We keep getting asked for a ventilated dry-type transformer for customers who run 156 V machines (90 V to neutral) off a 480 V, 50 Hz three-wire supply. 75 kVA, three-phase, isolated output, on all day in a 40 °C plant room, no fans. Some supplies sit 4% high and others 9% low, so an electrician must be able to set the no-load output back within 2%, with the power off. I want 98% efficiency at 35% load. Downstream breakers are good for 10 kA, and a dead short may last 2 s. Impulse level 10 kV, IP21, and the lugs have to suit 75 °C wiring.

It stands on the floor in a bay 1000 mm wide, 620 deep and 1050 high, fittings included, and weighs 380 kg at most. The supply is three 35 mm² wires in 1 in conduit, low on the left. A 35 mm² earthing conductor leaves on the right in 3/4 in conduit. Load cables are two 4/0 AWG per terminal, in 2 or 3 in conduit from either side, on standard NEMA two-hole lugs; the code wants 152 mm of bending space there. Besides anchors under the cabinet, customers want three fixings they can drill once it's in place: left front, right front and right rear, two half-inch anchors each. It gets craned in with the top off. One person opens it, so nothing that comes off may weigh over 10 kg. Keep the hum out of the floor.

We'd sell about 300 a year at a middle price. We're a sheet-metal and coil-winding shop. There's no money for moulds or hardened press tools, and winders' hours are scarce.

The designer's answer:

**What the ratings ask for**

Each phase carries 25 kVA. I connect the three-wire supply side in delta, so each primary sees 480 V and 52 A, with 90 A in the line. The output needs a neutral, so the secondaries form a star of 90 V windings at 278 A. The ratio is 480/90 = 5.33, which 128 and 24 turns give exactly.

At 24 turns the core works at 3.75 V a turn. A leg 85 wide and 138 deep holds about 113 cm² of steel, and 3.75 / (4.44 × 50 × 0.0113) = 1.5 T. That is a quiet, low-loss level for grain-oriented sheet. The core weighs about 184 kg and loses some 210 W at 1.15 W/kg.

**Aluminium, and foil for the heavy side**

For equal loss, copper needs about 61% of aluminium's section but weighs 3.3 times as much. The windings hold roughly 57 kg of aluminium; in copper they would weigh twice that and cost far more. The core window has room for aluminium, so I take it.

The secondary could be several flat wires in parallel, but they would have to be transposed by hand. One foil, 332 x 0.6 mm, gives 199 mm² and 1.4 A/mm². Each turn is a whole layer, so a winder only makes 24 turns with aramid paper between them. The primary is wrapped wire, 9 x 4.25 mm, in four layers at 1.36 A/mm². Casting the coils in resin would need moulds, so they are varnished and baked.

Heat leaves through 10 mm ducts. At the front and rear of each coil there are four, one behind another. The main duct, between the windings, runs all round and also insulates them, together with a 1 mm aramid barrier. Neighbouring coils are 13 mm apart. Pultruded sticks, sawn to length, hold the ducts open; the curved ones at the corners are planed from flat strip.

For the supply range I wind 134 turns and draw the wire itself out into loops at 134, 131, 128, 125, 122, 118 and 115 turns. The wire has no joint. A jumper from each terminal to a loop closes the delta. The widest gap is four turns, so the worst setting error is 2/120 = 1.7%.

**Where the terminals go**

The usual place would be above the coils, where there is light and room. But I estimate that the air leaves about 54 K warmer than it enters: 94 °C in a 40 °C room, and the lugs must stay under 75 °C. So all seven terminals carry their lugs below the coils, in the inlet air, and hang from one glass-polyester board 684 mm long and 20 thick. Each line lead, a 40 x 6 aluminium bar, first loops down through that air and sheds heat before it rises to its pad.

This costs height. Four square-tube posts, 110 mm high, lift the core over a wiring space. The large lugs' mouths then stand 157 mm above the floor, against the 152 required. The bill runs: feet and floor 96, rubber pads 10, rails 60, posts 110, core frame 576, and the lid above at 910. The bay allows it.

The side panels have knockouts for 2 and 3 in conduit at the height of this space, so load cables can enter from either side and pass under the core.

**Holding the core and keeping the coils pressed**

Folded 4 mm steel channels squeeze each yoke. Four M10 bolts pass beyond its ends at 3 kN and two M8 bolts through it at 6 kN. That is 24 kN on 67 x 495 mm, or 0.7 MPa. The through bolts run in glass sleeves with insulating washers; bare, they could close a turn round part of the flux. For the same reason the core has one earth only, a thin copper strip tucked into the top yoke.

A coil clamped between rigid blocks would lose its pressure once the insulation settled half a millimetre. I put a 10 mm silicone cushion on each of the four upper blocks and squeeze it by 2 mm, for about 600 N. Twelve cushions on four tie rods make 1.8 kN a rod. The upper channels are slotted round the sleeves by 3 mm either way, so the coils set their height, and the cross bolts are tightened last.

The frame stands on four rubber pads directly over the feet. The hold-down bolts pass clear of the rails, with rubber under their washers too, so no steel carries the hum down.

**The cabinet as an air path**

The floor has 171 slots of 50 x 10 mm, or 0.082 m². Air leaves at front and rear under the lid, through slotted screens with 0.067 m² between them. All these slots are 10 wide, which keeps a finger out. The tops of the front and rear covers lean in at 45° to catch drips.

At 300 a year, folded sheet is right: floor, sides and screens are turret-punched, for their repeated slots and half-sheared knockouts; covers, lid, feet and clamps are laser-cut. Every bend is made on a press brake; the sides' double flanges and the core frame's deep channels need a gooseneck punch. Covers and lid are 1.5 mm; the floor and sides, which hold the threads, are 2 mm. Insulating blocks are sawn from strip, busbars are cropped or sawn, then drilled in jigs. Core strips are sheared with 45° ends and stacked.

Lugs, conduit fittings, lifting eyes, clinch nuts and fasteners are bought. The three outside floor fixings are 5 mm steel angles, each bolted to a strap that hangs from a side screw.

**Order of assembly**

Coils are wound first, with their leads welded to the free conductor. The lower yoke and legs are stacked and clamped, then saddles, rails and tie rods go on. The coils are lowered over the legs and wedged, the board goes in behind the terminals, and the star point is welded. The top yoke is laced in, the upper clamps go on, the rods are drawn down and the cross bolts tightened. The unit is varnished and baked before lugs and cables are fitted. It is then set on its pads on the floor pan, and the sides, lid and covers follow. The conduit fittings go on at the site, once the floor anchors are in.

**Check against the brief**

The model that follows doesn't yet have the heavier earth wires, the raised lugs and the wider bracket holes called for below, and they hold up its release.

- Room: met in size. 904 mm over the floor brackets, 551 over the feet, 910 high, in a bay of 1000 x 620 x 1050. The rear vent wants about 150 mm of free air behind it and the bay leaves 69, so if its back is closed, cooling there is to be tested. A question to the buyer: can the back stay open behind the vent?
- Mass: met, at about 350 kg against 380: core 184, aluminium in the coils 57, cabinet and feet some 50, and frame, insulation, leads and fittings some 60.
- Output setting: met at no load, within 1.7% from 4% high to 9% low, where 2% is allowed. At full load the windings' own drop comes on top.
- Efficiency: to be tested. I expect about 1,850 W in hot windings and leads at full load; 0.35² × 1,850 + 210 = 437 W on 26.25 kVA gives 98.4%.
- Breakers' 10 kA: to be tested. I estimate 4.5% impedance, and 278 / 0.045 = 6.2 kA.
- Short for 2 s: to be tested between phases; at 31 A/mm² the foil warms by some 35 K. Missed for a fault to earth: a 35 mm² earth wire stands 6.2 kA for (143 × 35 / 6,200)² = 0.65 s. The earth wires in that fault's path have to be 70 mm², as 6,200 × √2 / 143 = 61, with larger lugs to match; the conductor to the site's electrode can stay. Their runs have to be worked out anew: such a wire is about 14 mm thick instead of 10, and the strap from the core frame has only some 25 mm in which to turn into its lug on the earth bar.
- 40 °C room and 75 °C wiring: to be tested. I estimate the windings 105 to 125 K over the room, where their insulation allows 150. The hottest lug comes to about 74 °C, the thinnest margin here.
- 10 kV impulse, IP21 and hum: to be tested.
- Bending space: met as drawn, at 157 mm against 152, but not shown at the worst place. The board's holes let a line lead hang 3.5 mm low, and the board itself can sit 1 mm low on its bolts, which leaves 152.5 before the rubber pads sink. So the lugs have to go up by 2 mm, and the pads' sinking has to be worked out. The play in the lugs' own holes could take another 2.3, so each lug is pushed up before its bolts are tightened.
- Conduits and lugs: met. The entry holes are 34.5 and 28 mm, and the knockouts 63 and 92, to suit their trade sizes. The three supply wires fill 39% of their conduit, and the code allows 40%. The load lugs have the NEMA pair of holes, 44.45 mm apart, and take two cables of up to 250 kcmil, a size above 4/0.
- Floor fixings: met in number and place, but missed for drilling through them: their holes are 13 mm, and a half-inch masonry bit measures up to about 13.5. They have to become 14.3 mm (9/16 in). The conduit bodies hang right over the two front ones and would block the drill, so both conduit entries are delivered loose and fitted after the anchors. Each strap hangs from a single M6 screw, so they steady the cabinet; the slots in the feet are the real anchorage.
- Craning: to be tested, with upright slings and the whole weight on two opposite eyes, as four slings seldom share it evenly. That is 350 / 2 = 175 kg an eye; each is rated for 230 in a straight pull, but for only 170 at 45°. So slanted slings are ruled out, and it hangs from a lifting frame that keeps all four upright, with its hooks 572 by 194 mm apart like the eyes. The handling sheet asks for that frame, and a tag on each eye, not drawn in the model, forbids slanted slings.
- Parts that come off: met. A cover weighs 6.4 kg, the lid with its screens about 7.4 kg, both under 10.
- Price: not costed; materials, bought parts and winders' hours have yet to be added up. The two kinds of curved corner stick would need pultrusion dies of their own, against the wish for no moulds. Both are planed from stock flat strip instead, which costs machine time.

One more weak spot is the tap joint. The loops are soft aluminium that can't be plated, so each is scraped and greased when used. Its bolt takes 2 N m and no more; two disc springs then hold about 1.6 kN. Whether it stays tight and cool at 52 A, through repeated heating, is to be tested before release.

design.py (build123d, millimetres) builds the pieces and their assembly, and ends with product, the parts list, where each made piece names the folder of its shop programs. Its other words: bodies: what moves as one, the first standing still; joins: how the copies of a body hold; joints: a tree, each at 0 in the pose drawn; order: each copy with the way it comes from, and how far; show: about six seconds of the product at work; yearly: how many are made in a year; spec: the ratings, loads, sizes and flows of such a product; tools: tool points with their payload; harnesses: wires and cables with their ends, holds and runs, cut to length. Part 1 of 3:

FILE: design.py
"""Ventilated dry-type transformer, 75 kVA, 50 Hz, 480 V delta to 156Y/90 V, with its site fittings."""

import math
from collections import defaultdict, namedtuple

from build123d import *


SIDES = (-1, 1)
UP, DOWN, LEFT, RIGHT, FRONT, BACK = (0, 0, 1), (0, 0, -1), (-1, 0, 0), (1, 0, 0), (0, -1, 0), (0, 1, 0)
ON_BASE = (Align.CENTER, Align.CENTER, Align.MIN)
HANGING = (Align.CENTER, Align.CENTER, Align.MAX)

# ---- Rating
VA, HZ, PRIMARY_VOLTS, SECONDARY_VOLTS = 75000, 50, 480, 90  # volts across one winding
PHASE_AMPS, SECONDARY_AMPS = round(VA / 3 / PRIMARY_VOLTS), round(VA / 3 / SECONDARY_VOLTS)
LINE_AMPS = round(math.sqrt(3) * PHASE_AMPS)

# ---- Fasteners, by thread size
CLEAR = {4: 4.5, 6: 6.6, 8: 9, 10: 11, 12: 13.5}
PITCH = {4: 0.7, 5: 0.8, 6: 1, 8: 1.25, 10: 1.5, 12: 1.75, 16: 2}
FLATS = {6: 10, 8: 13, 10: 16, 12: 18}
HEAD_H = {6: 4, 8: 5.3, 10: 6.4, 12: 7.5}
NUT_H = {6: 5.2, 8: 6.8, 10: 8.4, 12: 10.8}
WASHER = {12: (13, 24, 2.5)}  # ISO 7089: bore, outside, thickness
CONICAL = {6: (6.4, 14, 1.5), 8: (8.4, 18, 2), 10: (10.5, 23, 2.5), 12: (13, 29, 3)}  # DIN 6796, drawn flat
TOOTHED = {8: (8.4, 15, 0.8)}  # DIN 6798, drawn without its teeth
WIDE = {6: (6.4, 18, 1.6), 8: (8.4, 24, 2), 12: (13, 37, 3)}  # ISO 7093
CONTACT = {10: (10.2, 22, 1.6)}  # NF E 25-511, conical with a serrated face; drawn flat and smooth
BIMETAL, TAP_WASHER = (6.5, 18, 2), (6.6, 22, 2)  # for M6: copper-clad aluminium, and ISO 7094
DISC_SPRING, NESTED = (6.2, 18, 0.8), 2  # 1.5 high when free, 780 N each when pressed by 0.5; drawn flat
SUNK_D, SUNK_KEY, SUNK_SOCKET, COUNTERSINK = 17.9, 5, 3, 18.5  # ISO 10642, M8, and its seat
SCREW_D, SCREW_L, SIDE_SCREW_L, SCREW_FLANGE_D, SCREW_HEAD_H = 6, 12, 16, 14.2, 6.6  # DIN 6921, M6
SCREW_INDENT_D, SCREW_INDENT_H = 6, 0.8
SCREW_FLANGE_T, TIP_CHAMFER = 1.6, 0.6
PAN_HEAD, RECESS_W = {4: (8, 3.1), 5: (9.5, 3.7)}, 1  # ISO 7045: across, high
LOCK_COLLAR = (8.5, 7.2, 3.6)  # ISO 7040, M12: lower radius, upper radius, height
CLINCH_HOLE, CLINCH_D, CLINCH_H, CLINCH_SHANK = 8.7, 11, 4, 0.9
EYE_COLLAR_D, EYE_COLLAR_H, EYE_RING_R, EYE_WIRE_R, EYE_Z, EYE_SHANK = 25, 8, 17.5, 5, 22.6, 17  # DIN 580, M10

# ---- Cabinet
WIDTH, HEIGHT = 710, 910
DEPTH = 535
WALL_T, COVER_T = 2, 1.5
FACE_Y = DEPTH / 2 - COVER_T  # the plane on which the covers seat
CORNER_GAP, FLANGE_GAP, RELIEF_W, RELIEF_DEEP, PLATE_CORNER = 0.3, 1, 2, 3, 3
COVER_HOLE = 8  # for M6, with play across the bends
FOOT_H, FOOT_W, FOOT_T, FOOT_X = 94, 60, 4, 322
FOOT_LEDGE = 8  # past the covers, which stand on the feet while their screws are out
ANCHOR_SLOT, ANCHOR_X, ANCHOR_Y = (20, 14), 320, 218  # for 1/2 in floor anchors
PALLET_HOLE_X, PALLET_HOLE_Y = 338, 63  # for the screw that holds the foot to its pallet
FOOT_BOLT_YS = (-208, 208)
FLOOR_Z = FOOT_H + WALL_T
PAN_H, PAN_SIDE_L = 52, 516
INLET_SLOT, INLET_PITCH, INLET_COUNT, INLET_Y = (50, 10), (62, 24), (9, 19), 8
SIDE_FLANGE = 35
CHEEK_Z, CHEEK_L, CHEEK_RELIEF = 797, 35, 5  # the flanges turn in again beside the vent
SIDE_TOP = HEIGHT - COVER_T - 0.1  # the lid rests on the sides where its bends begin
SIDE_SCREW_YS, SIDE_SCREW_Z = (-195, -113, 113, 195), 129
KNOCKOUTS = ((0, 222, 92), (190, 222, 63))  # y, z, diameter: trade sizes 3 and 2, into the wiring space under the core
KNOCKOUT_STEP, KNOCKOUT_SLIT, KNOCKOUT_TAB = 0.8, 0.1, 3  # sheared through but for two tabs, which a hammer breaks with 1.7 kN
COVER_W, COVER_TOP = 707, 780
COVER_CORNER = 2  # the covers are carried by hand
BAFFLE_W, BAFFLE_L, BAFFLE_LEAN = 634, 98, 45
COVER_SCREW_X, COVER_SCREW_Z, COVER_SCREW_PITCH, SILL_SCREW_Z = 336, 133, 318, 114
COVER_SCREW_ZS = [COVER_SCREW_Z + k * COVER_SCREW_PITCH for k in range(3)]
COVER_SCREWS = [(s * COVER_SCREW_X, z) for s in SIDES for z in COVER_SCREW_ZS] + [(0, SILL_SCREW_Z)]
LID_H = 57
LID_PLAY, LID_D = 1, DEPTH + 7
LID_W = WIDTH + 2 * (LID_PLAY + COVER_T)
LID_SCREW_YS, LID_SCREW_Z = (-180, 180), 875
SCREEN_L, SCREEN_FLANGE, SCREEN_SHELF, SCREEN_Y = WIDTH - 2 * (SIDE_FLANGE - WALL_T), 22, 43, 153
SCREEN_SLOT, SHELF_SLOT, SCREEN_PITCH, SCREEN_COUNT = (42, 10), (32, 10), 13, 48
WING_L, WING_DROP, WING_TAIL, WING_RELIEF, WING_LEAD_IN = 76, 104, 33, 6, 12
TAG, NAMEPLATE, DANGER_LABEL, NOTICE, ENCLOSURE_LABEL = (70, 25, 1.5), (138, 172, 0.5), (113, 58, 0.3), (64, 16, 0.3), (56, 15, 0.3)
LABEL_ZS = {"Equipment tag": 737, "Nameplate": 638, "Danger label": 520, "Notice label": 481, "Enclosure label": 464}
LABEL_CORNER, TAG_BEVEL = 1.5, 1

# ---- Anchor brackets
BRACKET_W, BRACKET_T, BRACKET_L, BRACKET_H = 40, 5, 92, 75
BRACKET_HOLE, BRACKET_HOLE_XS, BRACKET_BOLT_ZS = 13, (32, 75), (20, 56)
STRAP_Z0, STRAP_Z1 = 4, 143
BRACKETS = ((-1, SIDE_SCREW_YS[0]), (1, SIDE_SCREW_YS[0]), (1, SIDE_SCREW_YS[2]))  # side, y

# ---- Conduit entries: type LB bodies on NPS pipe threads, trade size 1 on the left and 3/4 on the right
# The left one brings the supply and the right one the earthing conductor
Entry = namedtuple("Entry", "side y z lean standoff pipe bore pitch hole hub back depth width corner length top tube")
SUPPLY = Entry(side=-1, y=-190, z=191, lean=40, standoff=0, pipe=33.4, bore=27, pitch=2.209, hole=34.5,
               hub=45, back=31, depth=58, width=60, corner=18, length=120, top=146, tube=33.4)
EARTHING = Entry(side=1, y=-190, z=238, lean=0, standoff=27, pipe=26.7, bore=20.9, pitch=1.814, hole=28,
             hub=33, back=22, depth=40, width=40, corner=10, length=83, top=112, tube=23.4)
BODY_WALL, BODY_LID_T, BODY_LID_BEVEL, GASKET_T, GASKET_W = 3, 1.5, 0.8, 1, 4  # the gasket as squeezed
BODY_BOSS_D, BODY_BOSS_H, BODY_BOSS_INSET, GASKET_EYE_D = 10, 10, 7, 11
HUB_STEP, HUB_ROOT = 0.5, 2  # the end hub stands in from the body's back, and runs on past its rounded corner
LOCKNUT_RIM, LOCKNUT_NOTCH_R, LOCKNUT_NOTCH_DEEP, LOCKNUT_NOTCHES, BUSHING_WALL = 5, 3, 2, 8, 4
HUB_THREAD, HUB_TAPPED, BACK_BORE_PAST, LOCKNUT_H, BUSHING_H, BUSHING_LIP = 14, 17, 10, 4, 10, 3
BUSHING_LUG, BUSHING_LUG_AT, BUSHING_LUG_BORE, BUSHING_LUG_SCREW = (16, 14, 12), 27, 7.5, (6, 4)
BODY_SCREW, CONNECTOR_SCREW = 4, 5
NIPPLE_INSIDE = WALL_T + LOCKNUT_H + BUSHING_H - BUSHING_LIP
SUPPLY_CONNECTOR_D, SUPPLY_CONNECTOR_H, SUPPLY_SCREW_ZS = 41, 26, (9, 20)
EARTHING_CONNECTOR_D, EARTHING_CONNECTOR_H, EARTHING_SCREW_Z = 28, 21, 15
SUPPLY_RIB_ZS, SUPPLY_RIB_PROUD, EARTHING_RIB_PROUD, RIB_W, SPINE_PROUD = (6, 16), 1.5, 1, 3, 2
BONDING_BOSS, SCREW_BOSS_D, BOSS_PROUD = (10, 14, 16), 9, 2
CONNECTOR_FLOOR, STUB_L, STUB_SCREW_L = 4, 50, 10

# ---- Core: 113 cm2 net at 1.5 T gives 3.75 V a turn
LEG_W, STACK, WINDOW_W, WINDOW_H = 85, 138, 120, 380
LAMINATION_T, LAP = 0.3, 10  # each mitre is lapped by the sheets beside it
BOOK_T = 6
LEG_PITCH = LEG_W + WINDOW_W
LEG_XS = (-LEG_PITCH, 0, LEG_PITCH)
CORE_W, CORE_H = 2 * LEG_PITCH + LEG_W, WINDOW_H + 2 * LEG_W

# ---- Core frame
FRAME_T = 4
PAD_W, PAD_T, PAD_Y, SNUBBER_T = 40, 10, 165, 4
RAIL_W, RAIL_H, RAIL_L, RAIL_HOLE = 50, 60, 380, 16
RAIL_TOP_L, RAIL_COPE, RAIL_COPE_R, RAIL_END_H = 284, 16, 10, 26
RAIL_X = FOOT_X + (PAD_W - RAIL_W) / 2  # its tips end with the pads, and come down 5 clear of the pan's clinch nuts
RAIL_Z = FLOOR_Z + PAD_T
RAIL_TOP = RAIL_Z + RAIL_H
POST_W, POST_H, POST_CORNER = 30, 110, 6  # the posts lift the core over a wiring space in the inlet air
FRAME_Z0 = RAIL_TOP + POST_H
CLAMP_L, CLAMP_H, CLAMP_W, CLAMP_PROUD = 690, 80, 70, 13
LINER_T, LINER_L = 1, CORE_W + 10
CLAMP_Y = STACK / 2 + LINER_T
# Only the stack lies between a pair of clamps, so the bolts press it with 0.7 MPa however thick it comes out.
CLAMP_BOLT_X, CLAMP_BOLT_PITCH, CLAMP_BOLT_L = 265, 28, 170  # M10 beyond the yoke's ends, 3 kN each (6 N m)
YOKE_BOLT_X, YOKE_HOLE = 80, 11  # M8 through the yoke beside the centre leg's mitre, 6 kN each (10 N m)
CLAMP_FLOAT = 3  # up or down, in the slots round the sleeves: the coils set the height of the upper clamps
SLEEVE, INSULATING_WASHER = (8.2, 10, 152), (10.4, 24, 3)  # bore, outside, length
SPACER_D, SPACER_WALL, SPACER_PLAY = 18, 3.5, 1
LOWER_CLAMP_Z = FRAME_Z0 + CLAMP_H / 2
CORE_Z0 = FRAME_Z0 + CLAMP_PROUD
CORE_ZM = CORE_Z0 + CORE_H / 2
UPPER_CLAMP_Z = 2 * CORE_ZM - LOWER_CLAMP_Z
SEAT_Z0, SEAT_Z1 = LOWER_CLAMP_Z + CLAMP_H / 2, UPPER_CLAMP_Z - CLAMP_H / 2  # the flanges that face the coils
FRAME_TOP = SEAT_Z1 + CLAMP_H
TIE_X, TIE_Y, TIE_L = FOOT_X, 97, 720
EYE_X = TIE_X - 36
EYE_TURN = math.degrees(math.atan2(TIE_Y, EYE_X))  # each ring's plane passes through the middle; the slings hang upright, which suits any turn
LIFT_NEWTONS = 850  # a quarter of the weight on each eye, through the tie rod beside it; twice that if two opposite eyes carry it all
FLANGE_HOLE_Y = 107  # the row in each clamp's outer flange for saddles and earthing
SADDLE_W, SADDLE_H, SADDLE_L, SADDLE_PAD_W = 56, 26, 250, 40
FRAME_EARTH_X = -45  # the core's strip and the frame's stud
CLAMP_BOND_X, CLAMP_BOND_LEAN = 298, 30  # the studs in the webs, for the cable from the upper clamps to the lower ones
EARTH_STRIP_W, EARTH_STRIP_T, EARTH_STRIP_TUCK, EARTH_STRIP_END = 30, 0.5, 40, 12
EARTH_STRIP_Y = STACK / 2 - 2 * BOOK_T

# ---- Coil
# A contour is (half width, half depth); all corner arcs have their centres at x = +-COIL_FLAT.
WINDING_H, COLLAR_H = 332, 12
COIL_H = WINDING_H + 2 * COLLAR_H
COIL_Z0, COIL_Z1 = CORE_ZM - COIL_H / 2, CORE_ZM + COIL_H / 2
DUCT, DUCT_END, TUBE_T, BARRIER_T, WEDGE_T, WEDGE_W = 10, 1.5, 2, 1, 3, 70
TUBE_PLAY, TUBE_CORNER = 2, 3
SECONDARY_BUILD, SECONDARY_TURNS, FOIL_T = 18, 24, 0.6  # full-height aluminium foil with 0.13 aramid paper between turns
PRIMARY_BUILD, PRIMARY_WIRE = 20, (9, 4.25)  # aramid-wrapped aluminium
PRIMARY_LAYERS, LAYER_TURNS, TURN_PITCH = 4, 34, 9.4
SEAM_W, SEAM_DEEP = 3.6, 0.4
INNER_TURNS = (PRIMARY_LAYERS - 1) * LAYER_TURNS
TUBE_IN = (LEG_W / 2 + TUBE_PLAY, STACK / 2 + WEDGE_T)
COIL_FLAT = TUBE_IN[0] - TUBE_CORNER
TUBE_OUT = (TUBE_IN[0] + TUBE_T, TUBE_IN[1] + TUBE_T)
SECONDARY_IN = (TUBE_OUT[0], TUBE_OUT[1] + DUCT)
SECONDARY_OUT = (SECONDARY_IN[0] + SECONDARY_BUILD, SECONDARY_IN[1] + SECONDARY_BUILD + DUCT)
BARRIER_IN = (SECONDARY_OUT[0] + DUCT, SECONDARY_OUT[1] + DUCT)
PRIMARY_IN = (BARRIER_IN[0] + BARRIER_T, BARRIER_IN[1] + BARRIER_T)
PRIMARY_OUT = (PRIMARY_IN[0] + PRIMARY_BUILD, PRIMARY_IN[1] + PRIMARY_BUILD + DUCT)
BAND_H, BAND_T = 30, 0.5
BAND_OUT = (PRIMARY_OUT[0] + BAND_T, PRIMARY_OUT[1] + BAND_T)
STICK_W, STICK_WAIST, STICK_FLUTE, STICK_CORNER = 9, 5, 3, 1
STICK_X, STICK_Y, CORNER_TURN = 36, 85, 45
BLOCK_W, BLOCK_L, BLOCK_H = 12, 75, COIL_Z0 - SEAT_Z0
# A cushion of 50 Shore A presses with 600 N at 20% squeeze; 0.5 of settling leaves 15% and 430 N, and the hot foil's growth makes it 25%.
CUSHION_L, CUSHION_T, CUSHION_SQUEEZE = 60, 10, 2
TOP_BLOCK_H = BLOCK_H - CUSHION_T + CUSHION_SQUEEZE
TAP_TURNS, TAP_IN_USE = (134, 131, 128, 125, 122, 118, 115), 2  # +5% to -10%, shipped on 480 V
TAP_X, TAP_REACH, TAP_ROOT_R = 22, 18, 4
TAPS = [(-SIDES[k % 2] * TAP_X, WINDING_H - (turn - INNER_TURNS) * TURN_PITCH) for k, turn in enumerate(TAP_TURNS)]  # the outer layer runs downward

# ---- Leads and terminals
# All seven terminals hang under the coils, over the floor's slots. Their bolted faces are tinned; the star point is welded.
# Each lead first loops down through the inlet air and sheds its winding's heat: the lugs rise 17 to 34 K, where 75 C wiring allows 35.
BAR_W, BAR_T, BAR_BEND = 40, 6, 15  # 278 A at 1.2 A/mm2; 90 MPa when the lug's screw is tightened to 31 N m
NEUTRAL_LEAD_T, NEUTRAL_LEAD_BEND = 5, 8
PACKER, PACKER_X = (DUCT - NEUTRAL_LEAD_T, DUCT - BAR_T), 15
WELD_LAND = 8  # from a bar's end to the edge of what it is welded to
NEMA_HOLE, NEMA_PITCH, NEMA_END = 14.3, 44.45, 16  # NEMA CC 1 two-hole pad
NEMA_DRILL = 14.25  # the stock drill nearest to 9/16 in
PAD_FACE_Y, LOOP_Y = -218, -158  # the terminals' front, and the back of the leads where they drop past the clamp
LEAD_Z, X_LOOP_Z, H_LOOP_Z = SEAT_Z0 + 16, 212, 270  # undersides: of a line lead over the clamp, of its loop, and of an H terminal
BOARD_L, BOARD_H, BOARD_T, BOARD_Z = 684, 36, 20, 386  # it stands on edge behind the terminals, with its bolts at BOARD_Z
BOARD_FRONT = PAD_FACE_Y + BAR_T
BOARD_BACK = BOARD_FRONT + BOARD_T
BOARD_HOLE = 14  # for M8: a lead may come off the winder 3.5 out of place either way
ARM_W, ARM_END, ARM_Y, ARM_XS = 25, 14, -125, (-329, -65, 140, 329)  # the arms that carry the board, and their bolts in the clamp
ARM_T, ARM_H, ARM_TIE_AT = 5, 88, 68
SUPPORT_T, SUPPORT_XS = 10, [-x for x in ARM_XS[1:3]]
NEUTRAL_Y, NEUTRAL_Z = -168, SEAT_Z1 - SUPPORT_T - BAR_T  # the star bar's middle and underside
X0_X, BOND_RISE, RISER_JOGGLE = -275, 40, (70, 110)
H_X, H_FOOT, H_BOLT_X, JUMPER_DROP, H_LUG_DROP = 70, 48, 11, 38, 64
START_DROP_AT, START_L, START_TURN, START_NOTCH = 38, 72, 14, (14, 12, 2)
X_PAD_XS, H_XS = (*LEG_XS, X0_X), [x + H_X for x in LEG_XS]  # X1, X2, X3, X0 and H1, H2, H3
H_BOLT_XS = [x + s * H_BOLT_X for x in H_XS for s in SIDES]
RingLug = namedtuple("RingLug", "hole width t palm neck length barrel bore crimp")
JUMPER_RING = RingLug(hole=6.4, width=13, t=2, palm=12, neck=10, length=24, barrel=8.5, bore=5.5, crimp=11)  # 16 mm2, M6
STRAP_RING = RingLug(hole=8.4, width=17, t=3.5, palm=15, neck=13, length=34, barrel=12, bore=8.2, crimp=17)  # 35 mm2, M8
BARREL_LIFT = 0.5
Lug = namedtuple("Lug", "width height tongue tail neck barrel bore bore_xs screw screw_l hole holes")
X_LUG = Lug(width=44, height=28, tongue=8, tail=NEMA_END, neck=18, barrel=30, bore=16, bore_xs=(-11, 11), screw=16, screw_l=16,
            hole=NEMA_HOLE, holes=(0, NEMA_PITCH))  # for two cables of up to 250 kcmil, 14.6 over the strands
H_LUG = Lug(width=18, height=22, tongue=5, tail=11, neck=13, barrel=18, bore=11, bore_xs=(0,), screw=12, screw_l=16, hole=8.4, holes=(0,))
LUG_FLOOR, LUG_BEVEL, LUG_SCREW_PROUD, LUG_TAP_PAST = 3, 1, 2, 2
BENDING_SPACE = 157  # from a large lug's mouth to the bare floor; NEC 312.6(A) asks 152 for two cables of 3/0 AWG to 250 kcmil
X_LUG_Z = FLOOR_Z + BENDING_SPACE + X_LUG.neck + X_LUG.barrel
PAD_HOLE_ZS = [X_LUG_Z + z - BOARD_Z for z in X_LUG.holes]  # from the board's bolts
PAD_END = PAD_HOLE_ZS[0] - NEMA_END

# ---- Earth bar, on the unslotted part of the floor, between the cable spaces of X1 and X2
# Its studs lie head down, between a pallet truck's forks; the lugs' screws are sunk in its underside.
EARTH_BAR, EARTH_BAR_X, EARTH_BAR_Y, EARTH_PITCH = (138, 25, 8), -102, -246, 28
EARTH_BAR_TOP = FLOOR_Z + EARTH_BAR[2]
EARTH_LUGS, EARTH_STUDS, EARTH_STUD_L, SUNK_L = ("supply", "load"), ("star", "frame", "electrode"), 35, 25
EARTH_XS = {name: (k - 2) * EARTH_PITCH for k, name in enumerate(EARTH_LUGS + EARTH_STUDS)}  # from the bar's middle

# ---- Tie brackets for the supply's wires
TIE_REACH, TIE_LEG, TIE_AT, LASHING_HOLE, LASHING_SPAN = 30, 122, 101, 6, 22
SUPPLY_TIE_XS = (-255, -75, 140)


# ================================================================ Sketches

def bent(path, t, radius=None):
    """Section of sheet t thick that lies to the left of a path; the inside radius is t, unless one is given."""
    radius = radius or t
    points = [Vector(*p) for p in path]
    ways = [(b - a).normalized() for a, b in zip(points, points[1:])]
    lefts = [Vector(-w.Y, w.X) for w in ways]
    mitres = [lefts[0], *((a + b) / (1 + a.dot(b)) for a, b in zip(lefts, lefts[1:])), lefts[-1]]
    others = [p + m * t for p, m in zip(points, mitres)]
    with BuildSketch() as section:
        Polygon(*points, *others[::-1], align=None)
        for a, b, near, far in zip(ways, ways[1:], points[1:], others[1:]):
            inside, outside = (far, near) if a.cross(b).Z > 0 else (near, far)
            fillet(section.vertices().sort_by_distance(inside)[0], radius)
            fillet(section.vertices().sort_by_distance(outside)[0], radius + t)
    return section.sketch


def channel(width, height, t):
    """Section of a formed channel with its web on x = 0, open toward +x."""
    return bent([(width, height), (0, height), (0, 0), (width, 0)], t)


def coil_ring(inner, outer):
    """Plan of the room between two contours of the coil."""
    with BuildSketch() as plan:
        RectangleRounded(2 * outer[0], 2 * outer[1], outer[0] - COIL_FLAT)
        RectangleRounded(2 * inner[0], 2 * inner[1], inner[0] - COIL_FLAT, mode=Mode.SUBTRACT)
    return plan.sketch


def end_ducts(inner, outer):
    """The contours inside and outside the ducts that lie halfway through a winding's build."""
    a, b = (inner[0] + outer[0]) / 2, (inner[1] + outer[1] - DUCT) / 2
    return (a, b), (a, b + DUCT)


def winding_plan(inner, outer):
    """Plan of a winding with one duct at each end."""
    under, over = end_ducts(inner, outer)
    with BuildSketch() as ducts:
        add(coil_ring(under, over))
        Rectangle(2 * (over[0] - DUCT_END), 2 * outer[1], mode=Mode.INTERSECT)
    with BuildSketch() as plan:
        add(coil_ring(inner, outer))
        add(ducts.sketch, mode=Mode.SUBTRACT)
    return plan.sketch


def corner_section(inner, outer):
    """Section of a stick that fills the duct between two contours at their rear right corner."""
    radius = inner[0] - COIL_FLAT
    with BuildSketch() as section:
        add(coil_ring(inner, outer))
        with Locations(Pos(COIL_FLAT, inner[1] - radius) * Rot(0, 0, -CORNER_TURN) * Pos(0, radius + DUCT / 2)):
            Rectangle(STICK_W, 2 * DUCT, mode=Mode.INTERSECT)
    return section.sketch


def body_outline(entry, inset=0):
    """Outline of a conduit body's open face, about the axis of its back hub."""
    half = entry.width / 2 - inset
    with BuildSketch() as outline:
        Rectangle(2 * half, entry.length - inset, align=(Align.CENTER, Align.MIN))
        fillet(outline.vertices().group_by(Axis.Y)[-1], entry.corner - inset)
        Circle(half)
    return outline.sketch


def body_screw_zs(entry):
    return BODY_BOSS_INSET - entry.width / 2, entry.length - BODY_BOSS_INSET


def hub_x(entry):
    return entry.back + entry.hub / 2 + HUB_STEP


# ================================================================ Cabinet

def make_foot():
    """Channel, open outward; the origin lies under the middle of its width."""
    with BuildPart() as foot:
        extrude(Plane.XZ * Pos(-FOOT_W / 2, 0) * channel(FOOT_W, FOOT_H, FOOT_T), DEPTH / 2 + FOOT_LEDGE, both=True)
        with BuildSketch():
            with Locations(*[(ANCHOR_X - FOOT_X, s * ANCHOR_Y) for s in SIDES]):
                SlotOverall(*ANCHOR_SLOT)
            with Locations((PALLET_HOLE_X - FOOT_X, PALLET_HOLE_Y)):
                Circle(CLEAR[10] / 2)
        extrude(amount=FOOT_T, mode=Mode.SUBTRACT)
        with Locations(*[(0, y, FOOT_H) for y in FOOT_BOLT_YS]):
            Hole(CLEAR[8] / 2, FOOT_T)
        with Locations(*[(0, s * PAD_Y, FOOT_H) for s in SIDES]):
            Hole(CLEAR[12] / 2, FOOT_T)
    return foot.part


def make_floor_pan():
    """Tray with the air inlet; its sills lie between the side panels' flanges."""
    half = WIDTH / 2 - WALL_T
    sill = WIDTH / 2 - SIDE_FLANGE - FLANGE_GAP
    with BuildPart() as pan:
        extrude(Plane.XZ * bent([(-half, PAN_H), (-half, 0), (half, 0), (half, PAN_H)], WALL_T), PAN_SIDE_L / 2, both=True)
        extrude(Plane.YZ * bent([(-FACE_Y, PAN_H), (-FACE_Y, 0), (FACE_Y, 0), (FACE_Y, PAN_H)], WALL_T), sill, both=True)
        with BuildSketch():
            with Locations((0, INLET_Y)), GridLocations(*INLET_PITCH, *INLET_COUNT):
                SlotOverall(*INLET_SLOT)
            with GridLocations(2 * FOOT_X, 2 * PAD_Y, 2, 2):
                Circle(CLEAR[12] / 2)
            with Locations(*[(s * FOOT_X, y) for s in SIDES for y in FOOT_BOLT_YS]):
                Circle(CLEAR[8] / 2)
            with Locations(*[(EARTH_BAR_X + EARTH_XS[name], EARTH_BAR_Y) for name in EARTH_STUDS]):
                Circle(CLEAR[8] / 2)
        extrude(amount=WALL_T, mode=Mode.SUBTRACT)
        with BuildSketch(Plane.YZ):
            with Locations(*[(y, SIDE_SCREW_Z - FOOT_H) for y in SIDE_SCREW_YS]):
                Circle(CLINCH_HOLE / 2)
        extrude(amount=half, both=True, mode=Mode.SUBTRACT)
        with BuildSketch(Plane.XZ):
            with Locations((0, SILL_SCREW_Z - FOOT_H)):
                Circle(CLINCH_HOLE / 2)
        extrude(amount=FACE_Y, both=True, mode=Mode.SUBTRACT)
    return pan.part


def side_panel(entry):
    """Its outer face lies on x = 0 and its flanges turn toward -x; the left one is turned half round in the cabinet."""
    path = [(-SIDE_FLANGE, -FACE_Y), (0, -FACE_Y), (0, FACE_Y), (-SIDE_FLANGE, FACE_Y)]
    with_cheeks = [(-SIDE_FLANGE, CHEEK_L - FACE_Y), *path, (-SIDE_FLANGE, FACE_Y - CHEEK_L)]
    with BuildPart() as panel:
        extrude(bent(path, WALL_T), CHEEK_Z - FOOT_H)
        extrude(Plane.XY.offset(CHEEK_Z - FOOT_H) * bent(with_cheeks, WALL_T), SIDE_TOP - CHEEK_Z)
        with BuildSketch(Plane.YZ):
            with Locations(*[(y, SIDE_SCREW_Z - FOOT_H) for y in SIDE_SCREW_YS]):
                Circle(CLEAR[6] / 2)
            with Locations(*[(y, LID_SCREW_Z - FOOT_H) for y in LID_SCREW_YS]):
                Circle(CLINCH_HOLE / 2)
            with Locations((entry.side * entry.y, entry.z - FOOT_H)):
                Circle(entry.hole / 2)
        extrude(amount=-WALL_T, mode=Mode.SUBTRACT)
        with BuildSketch(Plane.XZ):
            with Locations(*[(COVER_SCREW_X - WIDTH / 2, z - FOOT_H) for z in COVER_SCREW_ZS]):
                Circle(CLINCH_HOLE / 2)
            with Locations((-SIDE_FLANGE, COVER_TOP - FOOT_H)):
                Rectangle(CHEEK_RELIEF, CHEEK_Z - COVER_TOP, align=Align.MIN)
        extrude(amount=FACE_Y, both=True, mode=Mode.SUBTRACT)
        for y, z, d in KNOCKOUTS:
            with Locations(Plane.YZ * Pos(entry.side * y, z - FOOT_H)):
                Cylinder(d / 2, WALL_T + KNOCKOUT_STEP, align=HANGING)
                Cylinder(d / 2, KNOCKOUT_STEP, align=HANGING, mode=Mode.SUBTRACT)
            with BuildSketch(Plane.YZ):
                with Locations((entry.side * y, z - FOOT_H)):
                    Circle(d / 2)
                    Circle(d / 2 - KNOCKOUT_SLIT, mode=Mode.SUBTRACT)
                    Rectangle(2 * d, KNOCKOUT_TAB, mode=Mode.SUBTRACT)
            extrude(amount=-WALL_T - KNOCKOUT_STEP, mode=Mode.SUBTRACT)
    return panel.part


def make_left_side():
    return side_panel(SUPPLY)


def make_right_side():
    return side_panel(EARTHING)


def make_cover_panel():
    """Front or rear cover, outer face on y = 0; its top leans in as the vent's drip baffle."""
    height, lean = COVER_TOP - FOOT_H, math.radians(BAFFLE_LEAN)
    tip = (BAFFLE_L * math.sin(lean), height + BAFFLE_L * math.cos(lean))
    with BuildPart() as panel:
        extrude(Plane.YZ * bent([tip, (0, height), (0, 0)], COVER_T), BAFFLE_W / 2, both=True)
        with BuildSketch(Plane.XZ):
            Rectangle(COVER_W, height, align=(Align.CENTER, Align.MIN))
            Rectangle(BAFFLE_W, height, align=(Align.CENTER, Align.MIN), mode=Mode.SUBTRACT)
        extrude(amount=-COVER_T)
        with BuildSketch(Plane.XZ):
            with Locations(*[(x, z - FOOT_H) for x, z in COVER_SCREWS]):
                Circle(COVER_HOLE / 2)
            with Locations(*[(s * (BAFFLE_W + RELIEF_W) / 2, height) for s in SIDES]):
                Rectangle(RELIEF_W, 2 * RELIEF_DEEP)
        extrude(amount=-COVER_T, mode=Mode.SUBTRACT)
        corners = panel.edges().filter_by(lambda edge: abs(edge.length - COVER_T) < 1e-3)
        fillet(corners.group_by(Axis.X)[0] + corners.group_by(Axis.X)[-1] + corners.group_by(Axis.Z)[-1], COVER_CORNER)
    return panel.part


def make_lid():
    """Its top lies on z = 0; the front and rear flanges close over the ends of the side flanges."""
    x, y, bend = LID_W / 2, LID_D / 2, 2 * COVER_T
    with BuildPart() as lid:
        extrude(Plane.XZ * bent([(x, -LID_H), (x, 0), (-x, 0), (-x, -LID_H)], COVER_T), y - bend, both=True)
        extrude(Plane.YZ * bent([(y, -LID_H), (y, 0), (-y, 0), (-y, -LID_H)], COVER_T), x - bend, both=True)
        with BuildSketch(Plane.XY.offset(-LID_H)):
            with GridLocations(0, LID_D - COVER_T, 1, 2):
                Rectangle(LID_W, COVER_T)
            with GridLocations(LID_W - COVER_T, 0, 2, 1):
                Rectangle(COVER_T, LID_D - 2 * (COVER_T + CORNER_GAP))
        extrude(amount=LID_H - bend - FLANGE_GAP)
        with BuildSketch(Plane.YZ):
            with Locations(*[(at, LID_SCREW_Z - HEIGHT) for at in LID_SCREW_YS]):
                Circle(COVER_HOLE / 2)
        extrude(amount=x, both=True, mode=Mode.SUBTRACT)
    return lid.part


def make_vent_screen():
    """Slotted wall and shelf that reach from the lid (z = 0) to the baffle's edge, as open as the vent itself, and keep fingers out.

    Its wings close the ends, up to the cheeks; their cut corners lead the lid in."""
    drop, half = LID_H - COVER_T, SCREEN_L / 2
    with BuildPart() as screen:
        extrude(Plane.YZ * bent([(SCREEN_FLANGE, 0), (0, 0), (0, COVER_T - drop), (-SCREEN_SHELF, COVER_T - drop)], COVER_T), half - WING_RELIEF, both=True)
        extrude(Plane.XY.offset(WING_RELIEF - drop) * bent([(half, -WING_L), (half, COVER_T), (-half, COVER_T), (-half, -WING_L)], COVER_T), drop - 2 * WING_RELIEF)
        with BuildSketch(Plane.YZ.offset(-half), Plane.YZ.offset(half - COVER_T)) as tail:
            with Locations((-WING_L, -WING_DROP)):
                Rectangle(WING_TAIL, WING_DROP - drop + WING_RELIEF, align=Align.MIN)
            chamfer(tail.vertices().sort_by_distance((-WING_L, -WING_DROP))[0], WING_LEAD_IN)
        extrude(amount=COVER_T)
        with BuildSketch(Plane.XZ):
            with Locations((0, -drop / 2)), GridLocations(SCREEN_PITCH, 0, SCREEN_COUNT, 1):
                SlotOverall(*SCREEN_SLOT, rotation=90)
        extrude(amount=-COVER_T, mode=Mode.SUBTRACT)
        with BuildSketch(Plane.XY.offset(-drop)):
            with Locations((0, -SCREEN_SHELF / 2)), GridLocations(SCREEN_PITCH, 0, SCREEN_COUNT, 1):
                SlotOverall(*SHELF_SLOT, rotation=90)
        extrude(amount=COVER_T, mode=Mode.SUBTRACT)
    return screen.part


def plate(width, height, t):
    with BuildPart() as part:
        with BuildSketch():
            RectangleRounded(width, height, LABEL_CORNER)
        extrude(amount=t)
    return part.part


def make_equipment_tag():
    with BuildPart() as tag:
        Box(*TAG, align=ON_BASE)
        chamfer(tag.edges().group_by(Axis.Z)[-1], TAG_BEVEL)
    return tag.part


def make_nameplate():
    return plate(*NAMEPLATE)


def make_danger_label():
    return plate(*DANGER_LABEL)


def make_notice_label():
    return plate(*NOTICE)


def make_enclosure_label():
    return plate(*ENCLOSURE_LABEL)


def make_anchor_bracket():
    """Angle with its heel on the origin."""
    with BuildPart() as bracket:
        extrude(Plane.XZ * bent([(0, BRACKET_H), (0, 0), (BRACKET_L, 0)], BRACKET_T), BRACKET_W / 2, both=True)
        with Locations(*[(x, 0, BRACKET_T) for x in BRACKET_HOLE_XS]):
            Hole(BRACKET_HOLE / 2)
        with Locations(*[Plane.YZ * Pos(0, z) for z in BRACKET_BOLT_ZS]):
            Hole(CLEAR[8] / 2)
    return bracket.part


def make_anchor_strap():
    """Flat link from a side screw down to the bracket."""
    with BuildPart() as strap:
        with BuildSketch(Plane.YZ):
            Rectangle(BRACKET_W, STRAP_Z1 - STRAP_Z0, align=(Align.CENTER, Align.MIN))
            with Locations(*[(0, z - STRAP_Z0) for z in BRACKET_BOLT_ZS]):
                Circle(CLEAR[8] / 2, mode=Mode.SUBTRACT)
            with Locations((0, SIDE_SCREW_Z - STRAP_Z0)):
                Circle(CLEAR[6] / 2, mode=Mode.SUBTRACT)
        extrude(amount=BRACKET_T)
    return strap.part


# ================================================================ Conduit fittings, bought

def make_conduit_body(entry):
    """Type LB: the back hub's mouth lies on the origin, the cover faces +x and the end hub points up."""
    face, belly, hub_l = entry.back + entry.depth, entry.corner - HUB_STEP, entry.top - entry.length + entry.corner + HUB_ROOT
    neck, root = (entry.back - belly / 2, entry.hub / 2), (entry.back + belly / 2, entry.width / 2 - belly / 6)
    with BuildPart() as room:
        extrude(Plane.YZ.offset(entry.back + BODY_WALL) * body_outline(entry, BODY_WALL), entry.depth)
        fillet(room.faces().sort_by(Axis.X)[0].edges(), belly - BODY_WALL)
    with BuildPart() as body:
        extrude(Plane.YZ.offset(entry.back) * body_outline(entry), entry.depth)
        fillet(body.faces().sort_by(Axis.X)[0].edges(), belly)
        with BuildSketch():
            with BuildLine():
                Polyline(neck, (0, neck[1]), (0, 0), (root[0], 0), root)
                TangentArc(neck, root, tangent=(1, 0))
            make_face()
        revolve(axis=Axis.X)
        with Locations((hub_x(entry), 0, entry.top)):
            Cylinder(entry.hub / 2, hub_l, align=HANGING)
        add(room.part, mode=Mode.SUBTRACT)
        with Locations(*[Plane.YZ.offset(face) * Pos(0, z) for z in body_screw_zs(entry)]):
            Cylinder(BODY_BOSS_D / 2, BODY_BOSS_H, align=HANGING)
            Hole(BODY_SCREW / 2, BODY_BOSS_H)
        for mouth, reach in ((Plane.ZY, entry.back + BACK_BORE_PAST), (Plane((hub_x(entry), 0, entry.top)), hub_l + HUB_ROOT)):
            with Locations(mouth):
                Hole(entry.pipe / 2, HUB_TAPPED)
                Hole(entry.bore / 2, reach)
    return body.part


def make_body_cover(entry):
    with BuildPart() as cover:
        extrude(Plane.YZ * body_outline(entry), BODY_LID_T)
        chamfer(cover.faces().sort_by(Axis.X)[-1].edges(), BODY_LID_BEVEL)
        with Locations(*[Plane.YZ * Pos(0, z) for z in body_screw_zs(entry)]):
            Hole(CLEAR[BODY_SCREW] / 2)
    return cover.part


def make_body_gasket(entry):
    with BuildPart() as gasket:
        with BuildSketch(Plane.YZ):
            add(body_outline(entry))
            add(body_outline(entry, GASKET_W), mode=Mode.SUBTRACT)
            with Locations(*[(0, z) for z in body_screw_zs(entry)]):
                Circle(GASKET_EYE_D / 2)
                Circle(CLEAR[BODY_SCREW] / 2, mode=Mode.SUBTRACT)
        extrude(amount=GASKET_T)
    return gasket.part


def nipple_length(entry):
    return NIPPLE_INSIDE + entry.standoff + HUB_THREAD


def make_locknut(entry):
    with BuildPart() as nut:
        with BuildSketch():
            Circle(entry.pipe / 2 + LOCKNUT_RIM)
            with PolarLocations(entry.pipe / 2 + LOCKNUT_RIM + LOCKNUT_NOTCH_R - LOCKNUT_NOTCH_DEEP, LOCKNUT_NOTCHES):
                Circle(LOCKNUT_NOTCH_R, mode=Mode.SUBTRACT)
            Circle(entry.pipe / 2, mode=Mode.SUBTRACT)
        extrude(amount=LOCKNUT_H)
    return nut.part


def make_bushing(entry):
    """Screws onto the nipple's end and gives the cables a round lip."""
    with BuildPart() as bushing:
        Cylinder(entry.pipe / 2 + BUSHING_WALL, BUSHING_H, align=ON_BASE)
        Hole(entry.bore / 2)
        Hole(entry.pipe / 2, BUSHING_H - BUSHING_LIP)
        fillet(bushing.edges().group_by(Axis.Z)[-1], BUSHING_WALL / 2)
    return bushing.part


def make_bonding_bushing():
    """Metal bushing with an insulated throat; the set-screw lug on its rim takes the wire that bonds the conduit."""
    with BuildPart() as bushing:
        add(make_bushing(SUPPLY))
        with Locations((-BUSHING_LUG_AT, 0)):
            Box(*BUSHING_LUG, align=ON_BASE)
            Hole(BUSHING_LUG_BORE / 2)
        with Locations(Plane((-BUSHING_LUG_AT - BUSHING_LUG[0] / 2, 0, BUSHING_LUG[2] / 2), z_dir=LEFT)):
            Cylinder(BUSHING_LUG_SCREW[0] / 2, BUSHING_LUG_SCREW[1], align=ON_BASE)
    return bushing.part


def make_supply_connector():
    """Set-screw connector with ribs and a bonding boss; its shoulder lies on z = 0 and its screws on +x."""
    r, spine_z = SUPPLY_CONNECTOR_D / 2, SUPPLY_RIB_ZS[0] - RIB_W / 2
    with BuildPart() as connector:
        Cylinder(SUPPLY.pipe / 2, HUB_THREAD, align=HANGING)
        Cylinder(r, SUPPLY_CONNECTOR_H, align=ON_BASE)
        with Locations(*[(0, 0, z) for z in (*SUPPLY_RIB_ZS, SUPPLY_CONNECTOR_H - RIB_W / 2)]):
            Cylinder(r + SUPPLY_RIB_PROUD, RIB_W)
        with Locations((0, 0, spine_z)):
            Box(RIB_W, 2 * (r + SPINE_PROUD), SUPPLY_CONNECTOR_H - spine_z, align=ON_BASE)
        with Locations((-r - BOSS_PROUD, 0, SUPPLY_CONNECTOR_H)):
            Box(*BONDING_BOSS, align=HANGING)
        with Locations(*[Plane.YZ.offset(r) * Pos(0, z) for z in SUPPLY_SCREW_ZS]):
            Cylinder(SCREW_BOSS_D / 2, 2 * BOSS_PROUD)
            Hole(CONNECTOR_SCREW / 2, r / 2)
        with Locations((0, 0, SUPPLY_CONNECTOR_H)):
            CounterBoreHole(SUPPLY.bore / 2, SUPPLY.tube / 2 + 0.1, SUPPLY_CONNECTOR_H - CONNECTOR_FLOOR)
    return connector.part


def make_earthing_connector():
    """Set-screw connector for thin-wall tube; its shoulder lies on z = 0 and its screw on +x."""
    r = EARTHING_CONNECTOR_D / 2
    with BuildPart() as connector:
        Cylinder(EARTHING.pipe / 2, HUB_THREAD, align=HANGING)
        Cylinder(r, EARTHING_CONNECTOR_H, align=ON_BASE)
        with Locations((0, 0, RIB_W / 2), (0, 0, EARTHING_CONNECTOR_H - RIB_W / 2)):
            Cylinder(r + EARTHING_RIB_PROUD, RIB_W)
        with Locations(Plane.YZ.offset(r) * Pos(0, EARTHING_SCREW_Z)):
            Cylinder(SCREW_BOSS_D / 2, 2 * BOSS_PROUD)
            Hole(CONNECTOR_SCREW / 2, r / 2)
        with Locations((0, 0, EARTHING_CONNECTOR_H)):
            CounterBoreHole(EARTHING.bore / 2, EARTHING.tube / 2 + 0.1, EARTHING_CONNECTOR_H - CONNECTOR_FLOOR)
    return connector.part


# ================================================================ Core and frame

def lamination_stack(outline):
    """Sheared strips with 45 degree ends, stacked along y in books that lie half a lap to one side and the other."""
    with BuildPart() as stack:
        for k in range(STACK // BOOK_T):
            with BuildSketch(Plane.XZ.offset(k * BOOK_T - STACK / 2)):
                Polygon(*outline(SIDES[k % 2] * LAP / 2), align=None)
        extrude(amount=BOOK_T)
    return stack.part


def make_yoke():
    """Its long edge lies on z = 0; the V-notch takes the centre leg, and the holes beside it the sleeved bolts."""
    end, half = CORE_W / 2, LEG_W / 2
    strip = [(-end, 0), (end, 0), (end - LEG_W, LEG_W), (half, LEG_W), (0, half), (-half, LEG_W), (LEG_W - end, LEG_W)]
    with BuildPart() as yoke:
        add(lamination_stack(lambda shift: [(x + shift, z) for x, z in strip]))
        with Locations(*[Plane.XZ * Pos(s * YOKE_BOLT_X, CLAMP_H / 2 - CLAMP_PROUD) for s in SIDES]):
            Hole(YOKE_HOLE / 2)
        with Locations((-FRAME_EARTH_X, EARTH_STRIP_Y + EARTH_STRIP_T / 2)):  # two sheets part for the earth strip; drawn as a slit
            Box(EARTH_STRIP_W, EARTH_STRIP_T, EARTH_STRIP_TUCK, align=ON_BASE, mode=Mode.SUBTRACT)
    return yoke.part


def make_outer_leg():
    half = LEG_W / 2
    strip = [(half, -CORE_H / 2), (half, CORE_H / 2), (-half, WINDOW_H / 2), (-half, -WINDOW_H / 2)]
    return lamination_stack(lambda shift: [(x, z + shift) for x, z in strip])


def make_centre_leg():
    """The points are cut off centre, and every other book is turned over."""
    half, z = LEG_W / 2, WINDOW_H / 2
    return lamination_stack(lambda shift: [(shift, -z - half), (half, -z - shift), (half, z - shift),
                                           (-shift, z + half), (-half, z + shift), (-half, shift - z)])


def make_yoke_clamp():
    """Channel with its web on y = 0, open toward +y; the flange at +z faces the coils. One hole pattern serves all four."""
    def in_flange(side, y, *xs):
        return [(s * x, y - CLAMP_Y, side * CLAMP_H / 2) for s in SIDES for x in xs]

    with BuildPart() as clamp:
        extrude(Plane.YZ * Pos(0, -CLAMP_H / 2) * channel(CLAMP_W, CLAMP_H, FRAME_T), CLAMP_L / 2, both=True)
        with Locations(Plane.XZ):
            with GridLocations(2 * CLAMP_BOLT_X, CLAMP_BOLT_PITCH, 2, 2):
                Hole(CLEAR[10] / 2, FRAME_T)
            with Locations((-CLAMP_BOND_X, 0)):
                Hole(CLEAR[8] / 2, FRAME_T)
        with BuildSketch(Plane.XZ):
            with GridLocations(2 * YOKE_BOLT_X, 0, 2, 1):
                SlotCenterToCenter(2 * CLAMP_FLOAT, YOKE_HOLE, rotation=90)
        extrude(amount=-FRAME_T, mode=Mode.SUBTRACT)
        with Locations(*in_flange(1, TIE_Y, TIE_X), *in_flange(-1, TIE_Y, TIE_X, EYE_X), *in_flange(-1, FLANGE_HOLE_Y, LEG_PITCH)):
            Hole(CLEAR[10] / 2, FRAME_T)
        with Locations(*[(-x, -ARM_Y - CLAMP_Y, side * CLAMP_H / 2) for side, xs in zip(SIDES, (SUPPLY_TIE_XS, ARM_XS)) for x in xs],
                       (-FRAME_EARTH_X, FLANGE_HOLE_Y - CLAMP_Y, -CLAMP_H / 2)):
            Hole(CLEAR[8] / 2, FRAME_T)
    return clamp.part


def make_bolt_sleeve():
    """Keeps a bolt off the yoke and both clamps, so that it closes no turn round the flux."""
    return make_ring(*SLEEVE)


def make_insulating_washer():
    return make_ring(*INSULATING_WASHER)


def make_flange_spacer():
    """Sawn short to slip into a clamp, set on a jig pin through the tie rod's holes and welded to both flanges, which then share the rod's pull."""
    return make_ring(SPACER_D - 2 * SPACER_WALL, SPACER_D, CLAMP_H - 2 * FRAME_T - SPACER_PLAY)


def make_clamp_liner():
    """Insulates the yoke from the clamp's web."""
    with BuildPart() as liner:
        with BuildSketch(Plane.XZ):
            Rectangle(LINER_L, CLAMP_H)
            with GridLocations(2 * YOKE_BOLT_X, 0, 2, 1):
                Circle(YOKE_HOLE / 2, mode=Mode.SUBTRACT)
        extrude(amount=LINER_T)
    return liner.part


def make_core_earth_strip():
    """The core's one earth: tucked between two bared sheets of the top yoke, where a through bolt squeezes them, and bolted to the clamp's flange (z = 0)."""
    t = EARTH_STRIP_T
    path = [(FLANGE_HOLE_Y + EARTH_STRIP_END, t), (EARTH_STRIP_Y, t), (EARTH_STRIP_Y, -CLAMP_PROUD - EARTH_STRIP_TUCK)]
    with BuildPart() as strip:
        extrude(Plane.YZ * bent(path, t), EARTH_STRIP_W / 2, both=True)
        with Locations((0, FLANGE_HOLE_Y, 0)):
            Hole(CLEAR[8] / 2)
    return strip.part


def make_mounting_rail():
    """Channel whose top flange is cut back at both ends, so that a socket reaches the hold-down nuts from above."""
    top, end = RAIL_TOP_L / 2, RAIL_L / 2
    with BuildPart() as rail:
        extrude(Plane.XZ * Pos(-RAIL_W / 2, 0) * channel(RAIL_W, RAIL_H, FRAME_T), end, both=True)
        with BuildSketch(Plane.YZ) as cope:
            Polygon((top, RAIL_H), (top, RAIL_H - RAIL_COPE), (end, RAIL_END_H), (end, RAIL_H), align=None)
            fillet(cope.vertices().group_by(Axis.X)[0].sort_by(Axis.Y)[0], RAIL_COPE_R)
            mirror(about=Plane.YZ)
        extrude(amount=RAIL_W / 2, both=True, mode=Mode.SUBTRACT)
        with Locations(*[(FOOT_X - RAIL_X, s * PAD_Y, 0) for s in SIDES]):
            Hole(RAIL_HOLE / 2, FRAME_T)  # stays clear of the hold-down bolt, so that hum isn't passed on
        with Locations(*[(TIE_X - RAIL_X, s * TIE_Y, RAIL_H) for s in SIDES]):
            Hole(CLEAR[10] / 2, FRAME_T)
    return rail.part


def make_rail_post():
    """Square tube, welded on a rail; the tie rod passes through it and draws the lower clamp down on it."""
    with BuildPart() as post:
        with BuildSketch():
            RectangleRounded(POST_W, POST_W, POST_CORNER)
            offset(amount=-FRAME_T, mode=Mode.SUBTRACT)
        extrude(amount=POST_H)
    return post.part


def make_core_saddle():
    """Channel, open downward, that is bolted under both lower clamps and carries the core beneath an outer leg."""
    half = SADDLE_W / 2
    with BuildPart() as saddle:
        extrude(Plane.XZ * bent([(half, -SADDLE_H), (half, 0), (-half, 0), (-half, -SADDLE_H)], FRAME_T), SADDLE_L / 2, both=True)
        with GridLocations(0, 2 * FLANGE_HOLE_Y, 1, 2):
            Hole(CLEAR[10] / 2)
    return saddle.part


def make_saddle_pad():
    """Keeps the saddle from shorting the laminations' edges."""
    return block(SADDLE_PAD_W, STACK, CLAMP_PROUD)


def make_isolation_pad():
    with BuildPart() as pad:
        with BuildSketch():
            RectangleRounded(PAD_W, RAIL_L - 2 * PAD_Y, PLATE_CORNER)
            Circle(CLEAR[12] / 2, mode=Mode.SUBTRACT)
        extrude(amount=PAD_T)
    return pad.part


def make_snubber():
    return make_ring(*WIDE[12][:2], SNUBBER_T)


# ================================================================ Coil

def upright(plan, height):
    with BuildPart() as part:
        extrude(plan, height)
    return part.part


def block(width, length, height):
    with BuildPart() as part:
        Box(width, length, height, align=ON_BASE)
    return part.part


def make_winding_tube():
    return upright(coil_ring(TUBE_IN, TUBE_OUT), COIL_H)


def make_secondary_winding():
    return upright(winding_plan(SECONDARY_IN, SECONDARY_OUT), WINDING_H)


def make_secondary_collar():
    """Edge strip, wound in beside the foil."""
    return upright(winding_plan(SECONDARY_IN, SECONDARY_OUT), COLLAR_H)


def make_barrier():
    return upright(coil_ring(BARRIER_IN, PRIMARY_IN), COIL_H)

def primary_start():
    """Where the first turn leaves the inner layer, on the coil's front right corner; -y points away from the coil."""
    radius = PRIMARY_IN[0] - COIL_FLAT
    return Pos(COIL_FLAT, radius - PRIMARY_IN[1]) * Rot(0, 0, START_TURN) * Pos(0, -radius)


def turn_seam():
    """The crease that the varnish leaves between two turns of the outer layer."""
    x, y = PRIMARY_OUT
    with BuildSketch() as contour:
        RectangleRounded(2 * x, 2 * y, x - COIL_FLAT)
    with BuildPart() as seam:
        with BuildSketch(Plane.XZ):
            Polygon((x - SEAM_DEEP, 0), (x + SEAM_DEEP, -SEAM_W), (x + SEAM_DEEP, SEAM_W), align=None)
        sweep(path=contour.wire())
    return seam.part


def tap_loop():
    """The turn itself, drawn out of the coil's face (y = 0) round a pin and stripped; the jumper's bolt stands upright in it."""
    wide, thick = PRIMARY_WIRE
    half = CLEAR[6] / 2 + thick
    with BuildPart() as loop:
        with BuildSketch() as plan:
            Rectangle(2 * (half + 2 * TAP_ROOT_R), thick, align=(Align.CENTER, Align.MIN))
            Rectangle(2 * half, TAP_REACH, align=(Align.CENTER, Align.MAX))
            with Locations((0, -TAP_REACH)):
                Circle(half)
            fillet([plan.vertices().sort_by_distance((s * half, 0))[0] for s in SIDES], TAP_ROOT_R)
            with Locations((0, -(TAP_REACH + TAP_ROOT_R) / 2)):
                SlotCenterToCenter(TAP_REACH - TAP_ROOT_R, CLEAR[6], rotation=90, mode=Mode.SUBTRACT)
        extrude(amount=wide / 2, both=True)
    return loop.part


def make_primary_winding():
    """One length of wire without a joint: its start comes down through the collar and drops past the clamp to its terminal, and its taps are loops."""
    wide, thick = PRIMARY_WIRE
    seam, loop, drop = turn_seam(), tap_loop(), -START_DROP_AT - thick
    high, low = (z + BAR_T + thick - COIL_Z0 - COLLAR_H for z in (LEAD_Z, H_LOOP_Z))
    start = [(-thick, 0), (-thick, high), (drop, high), (drop, low), (-START_L, low)]
    with BuildPart() as winding:
        extrude(winding_plan(PRIMARY_IN, PRIMARY_OUT), WINDING_H)
        with Locations(*[(0, 0, WINDING_H - (turn + 0.5) * TURN_PITCH) for turn in range(max(TAP_TURNS) - INNER_TURNS + 1)]):
            add(seam, mode=Mode.SUBTRACT)
        with Locations(*[(x, -PRIMARY_OUT[1], z) for x, z in TAPS]):
            add(loop)
        extrude(primary_start() * (Plane.YZ * bent(start, thick)), wide / 2, both=True)
    return winding.part


def make_primary_collar():
    """Edge strip, wound in beside the layers and notched for the start lead."""
    with BuildPart() as collar:
        extrude(winding_plan(PRIMARY_IN, PRIMARY_OUT), COLLAR_H)
        with BuildSketch():
            with Locations(primary_start()):
                RectangleRounded(*START_NOTCH)
        extrude(amount=COLLAR_H, mode=Mode.SUBTRACT)
    return collar.part


def make_end_band():
    """Glass tape that binds the collar and the end turns of the outer layer."""
    return upright(coil_ring(PRIMARY_OUT, BAND_OUT), BAND_H)


def make_duct_stick():
    """Dogbone section that spans the duct along y."""
    with BuildPart() as stick:
        with BuildSketch():
            RectangleRounded(STICK_W, DUCT, STICK_CORNER)
            with GridLocations(STICK_WAIST + 2 * STICK_FLUTE, 0, 2, 1):
                Circle(STICK_FLUTE, mode=Mode.SUBTRACT)
        extrude(amount=COIL_H)
    return stick.part


def make_corner_stick():
    """Holds the main duct open where the wire's tension bears on the barrier."""
    return upright(corner_section(SECONDARY_OUT, BARRIER_IN), COIL_H)


def make_taper_stick():
    """Does the same where the primary's end duct runs out."""
    return upright(corner_section(*end_ducts(PRIMARY_IN, PRIMARY_OUT)), COIL_H)


def make_lead_packer():
    """Fills what a lead leaves of its duct: flat before a line lead, on edge behind a neutral lead."""
    return block(*PACKER, WINDING_H)


def make_coil_block():
    """Lies under a row of sticks and leaves the ducts open."""
    return block(BLOCK_W, BLOCK_L, BLOCK_H)


def make_top_block():
    """Does the same on top of a coil. All twelve are shimmed level, within 0.3, with aramid paper."""
    return block(BLOCK_W, BLOCK_L, TOP_BLOCK_H)


def make_coil_cushion():
    """Silicone spring between a top block and the clamp, drawn at its free height: it keeps the coil pressed as that settles, warms and cools."""
    return block(BLOCK_W, CUSHION_L, CUSHION_T)


def make_leg_wedge():
    return block(WEDGE_W, WEDGE_T, COIL_H)  # dressed to a drive fit at the bench, and drawn without its lead-in
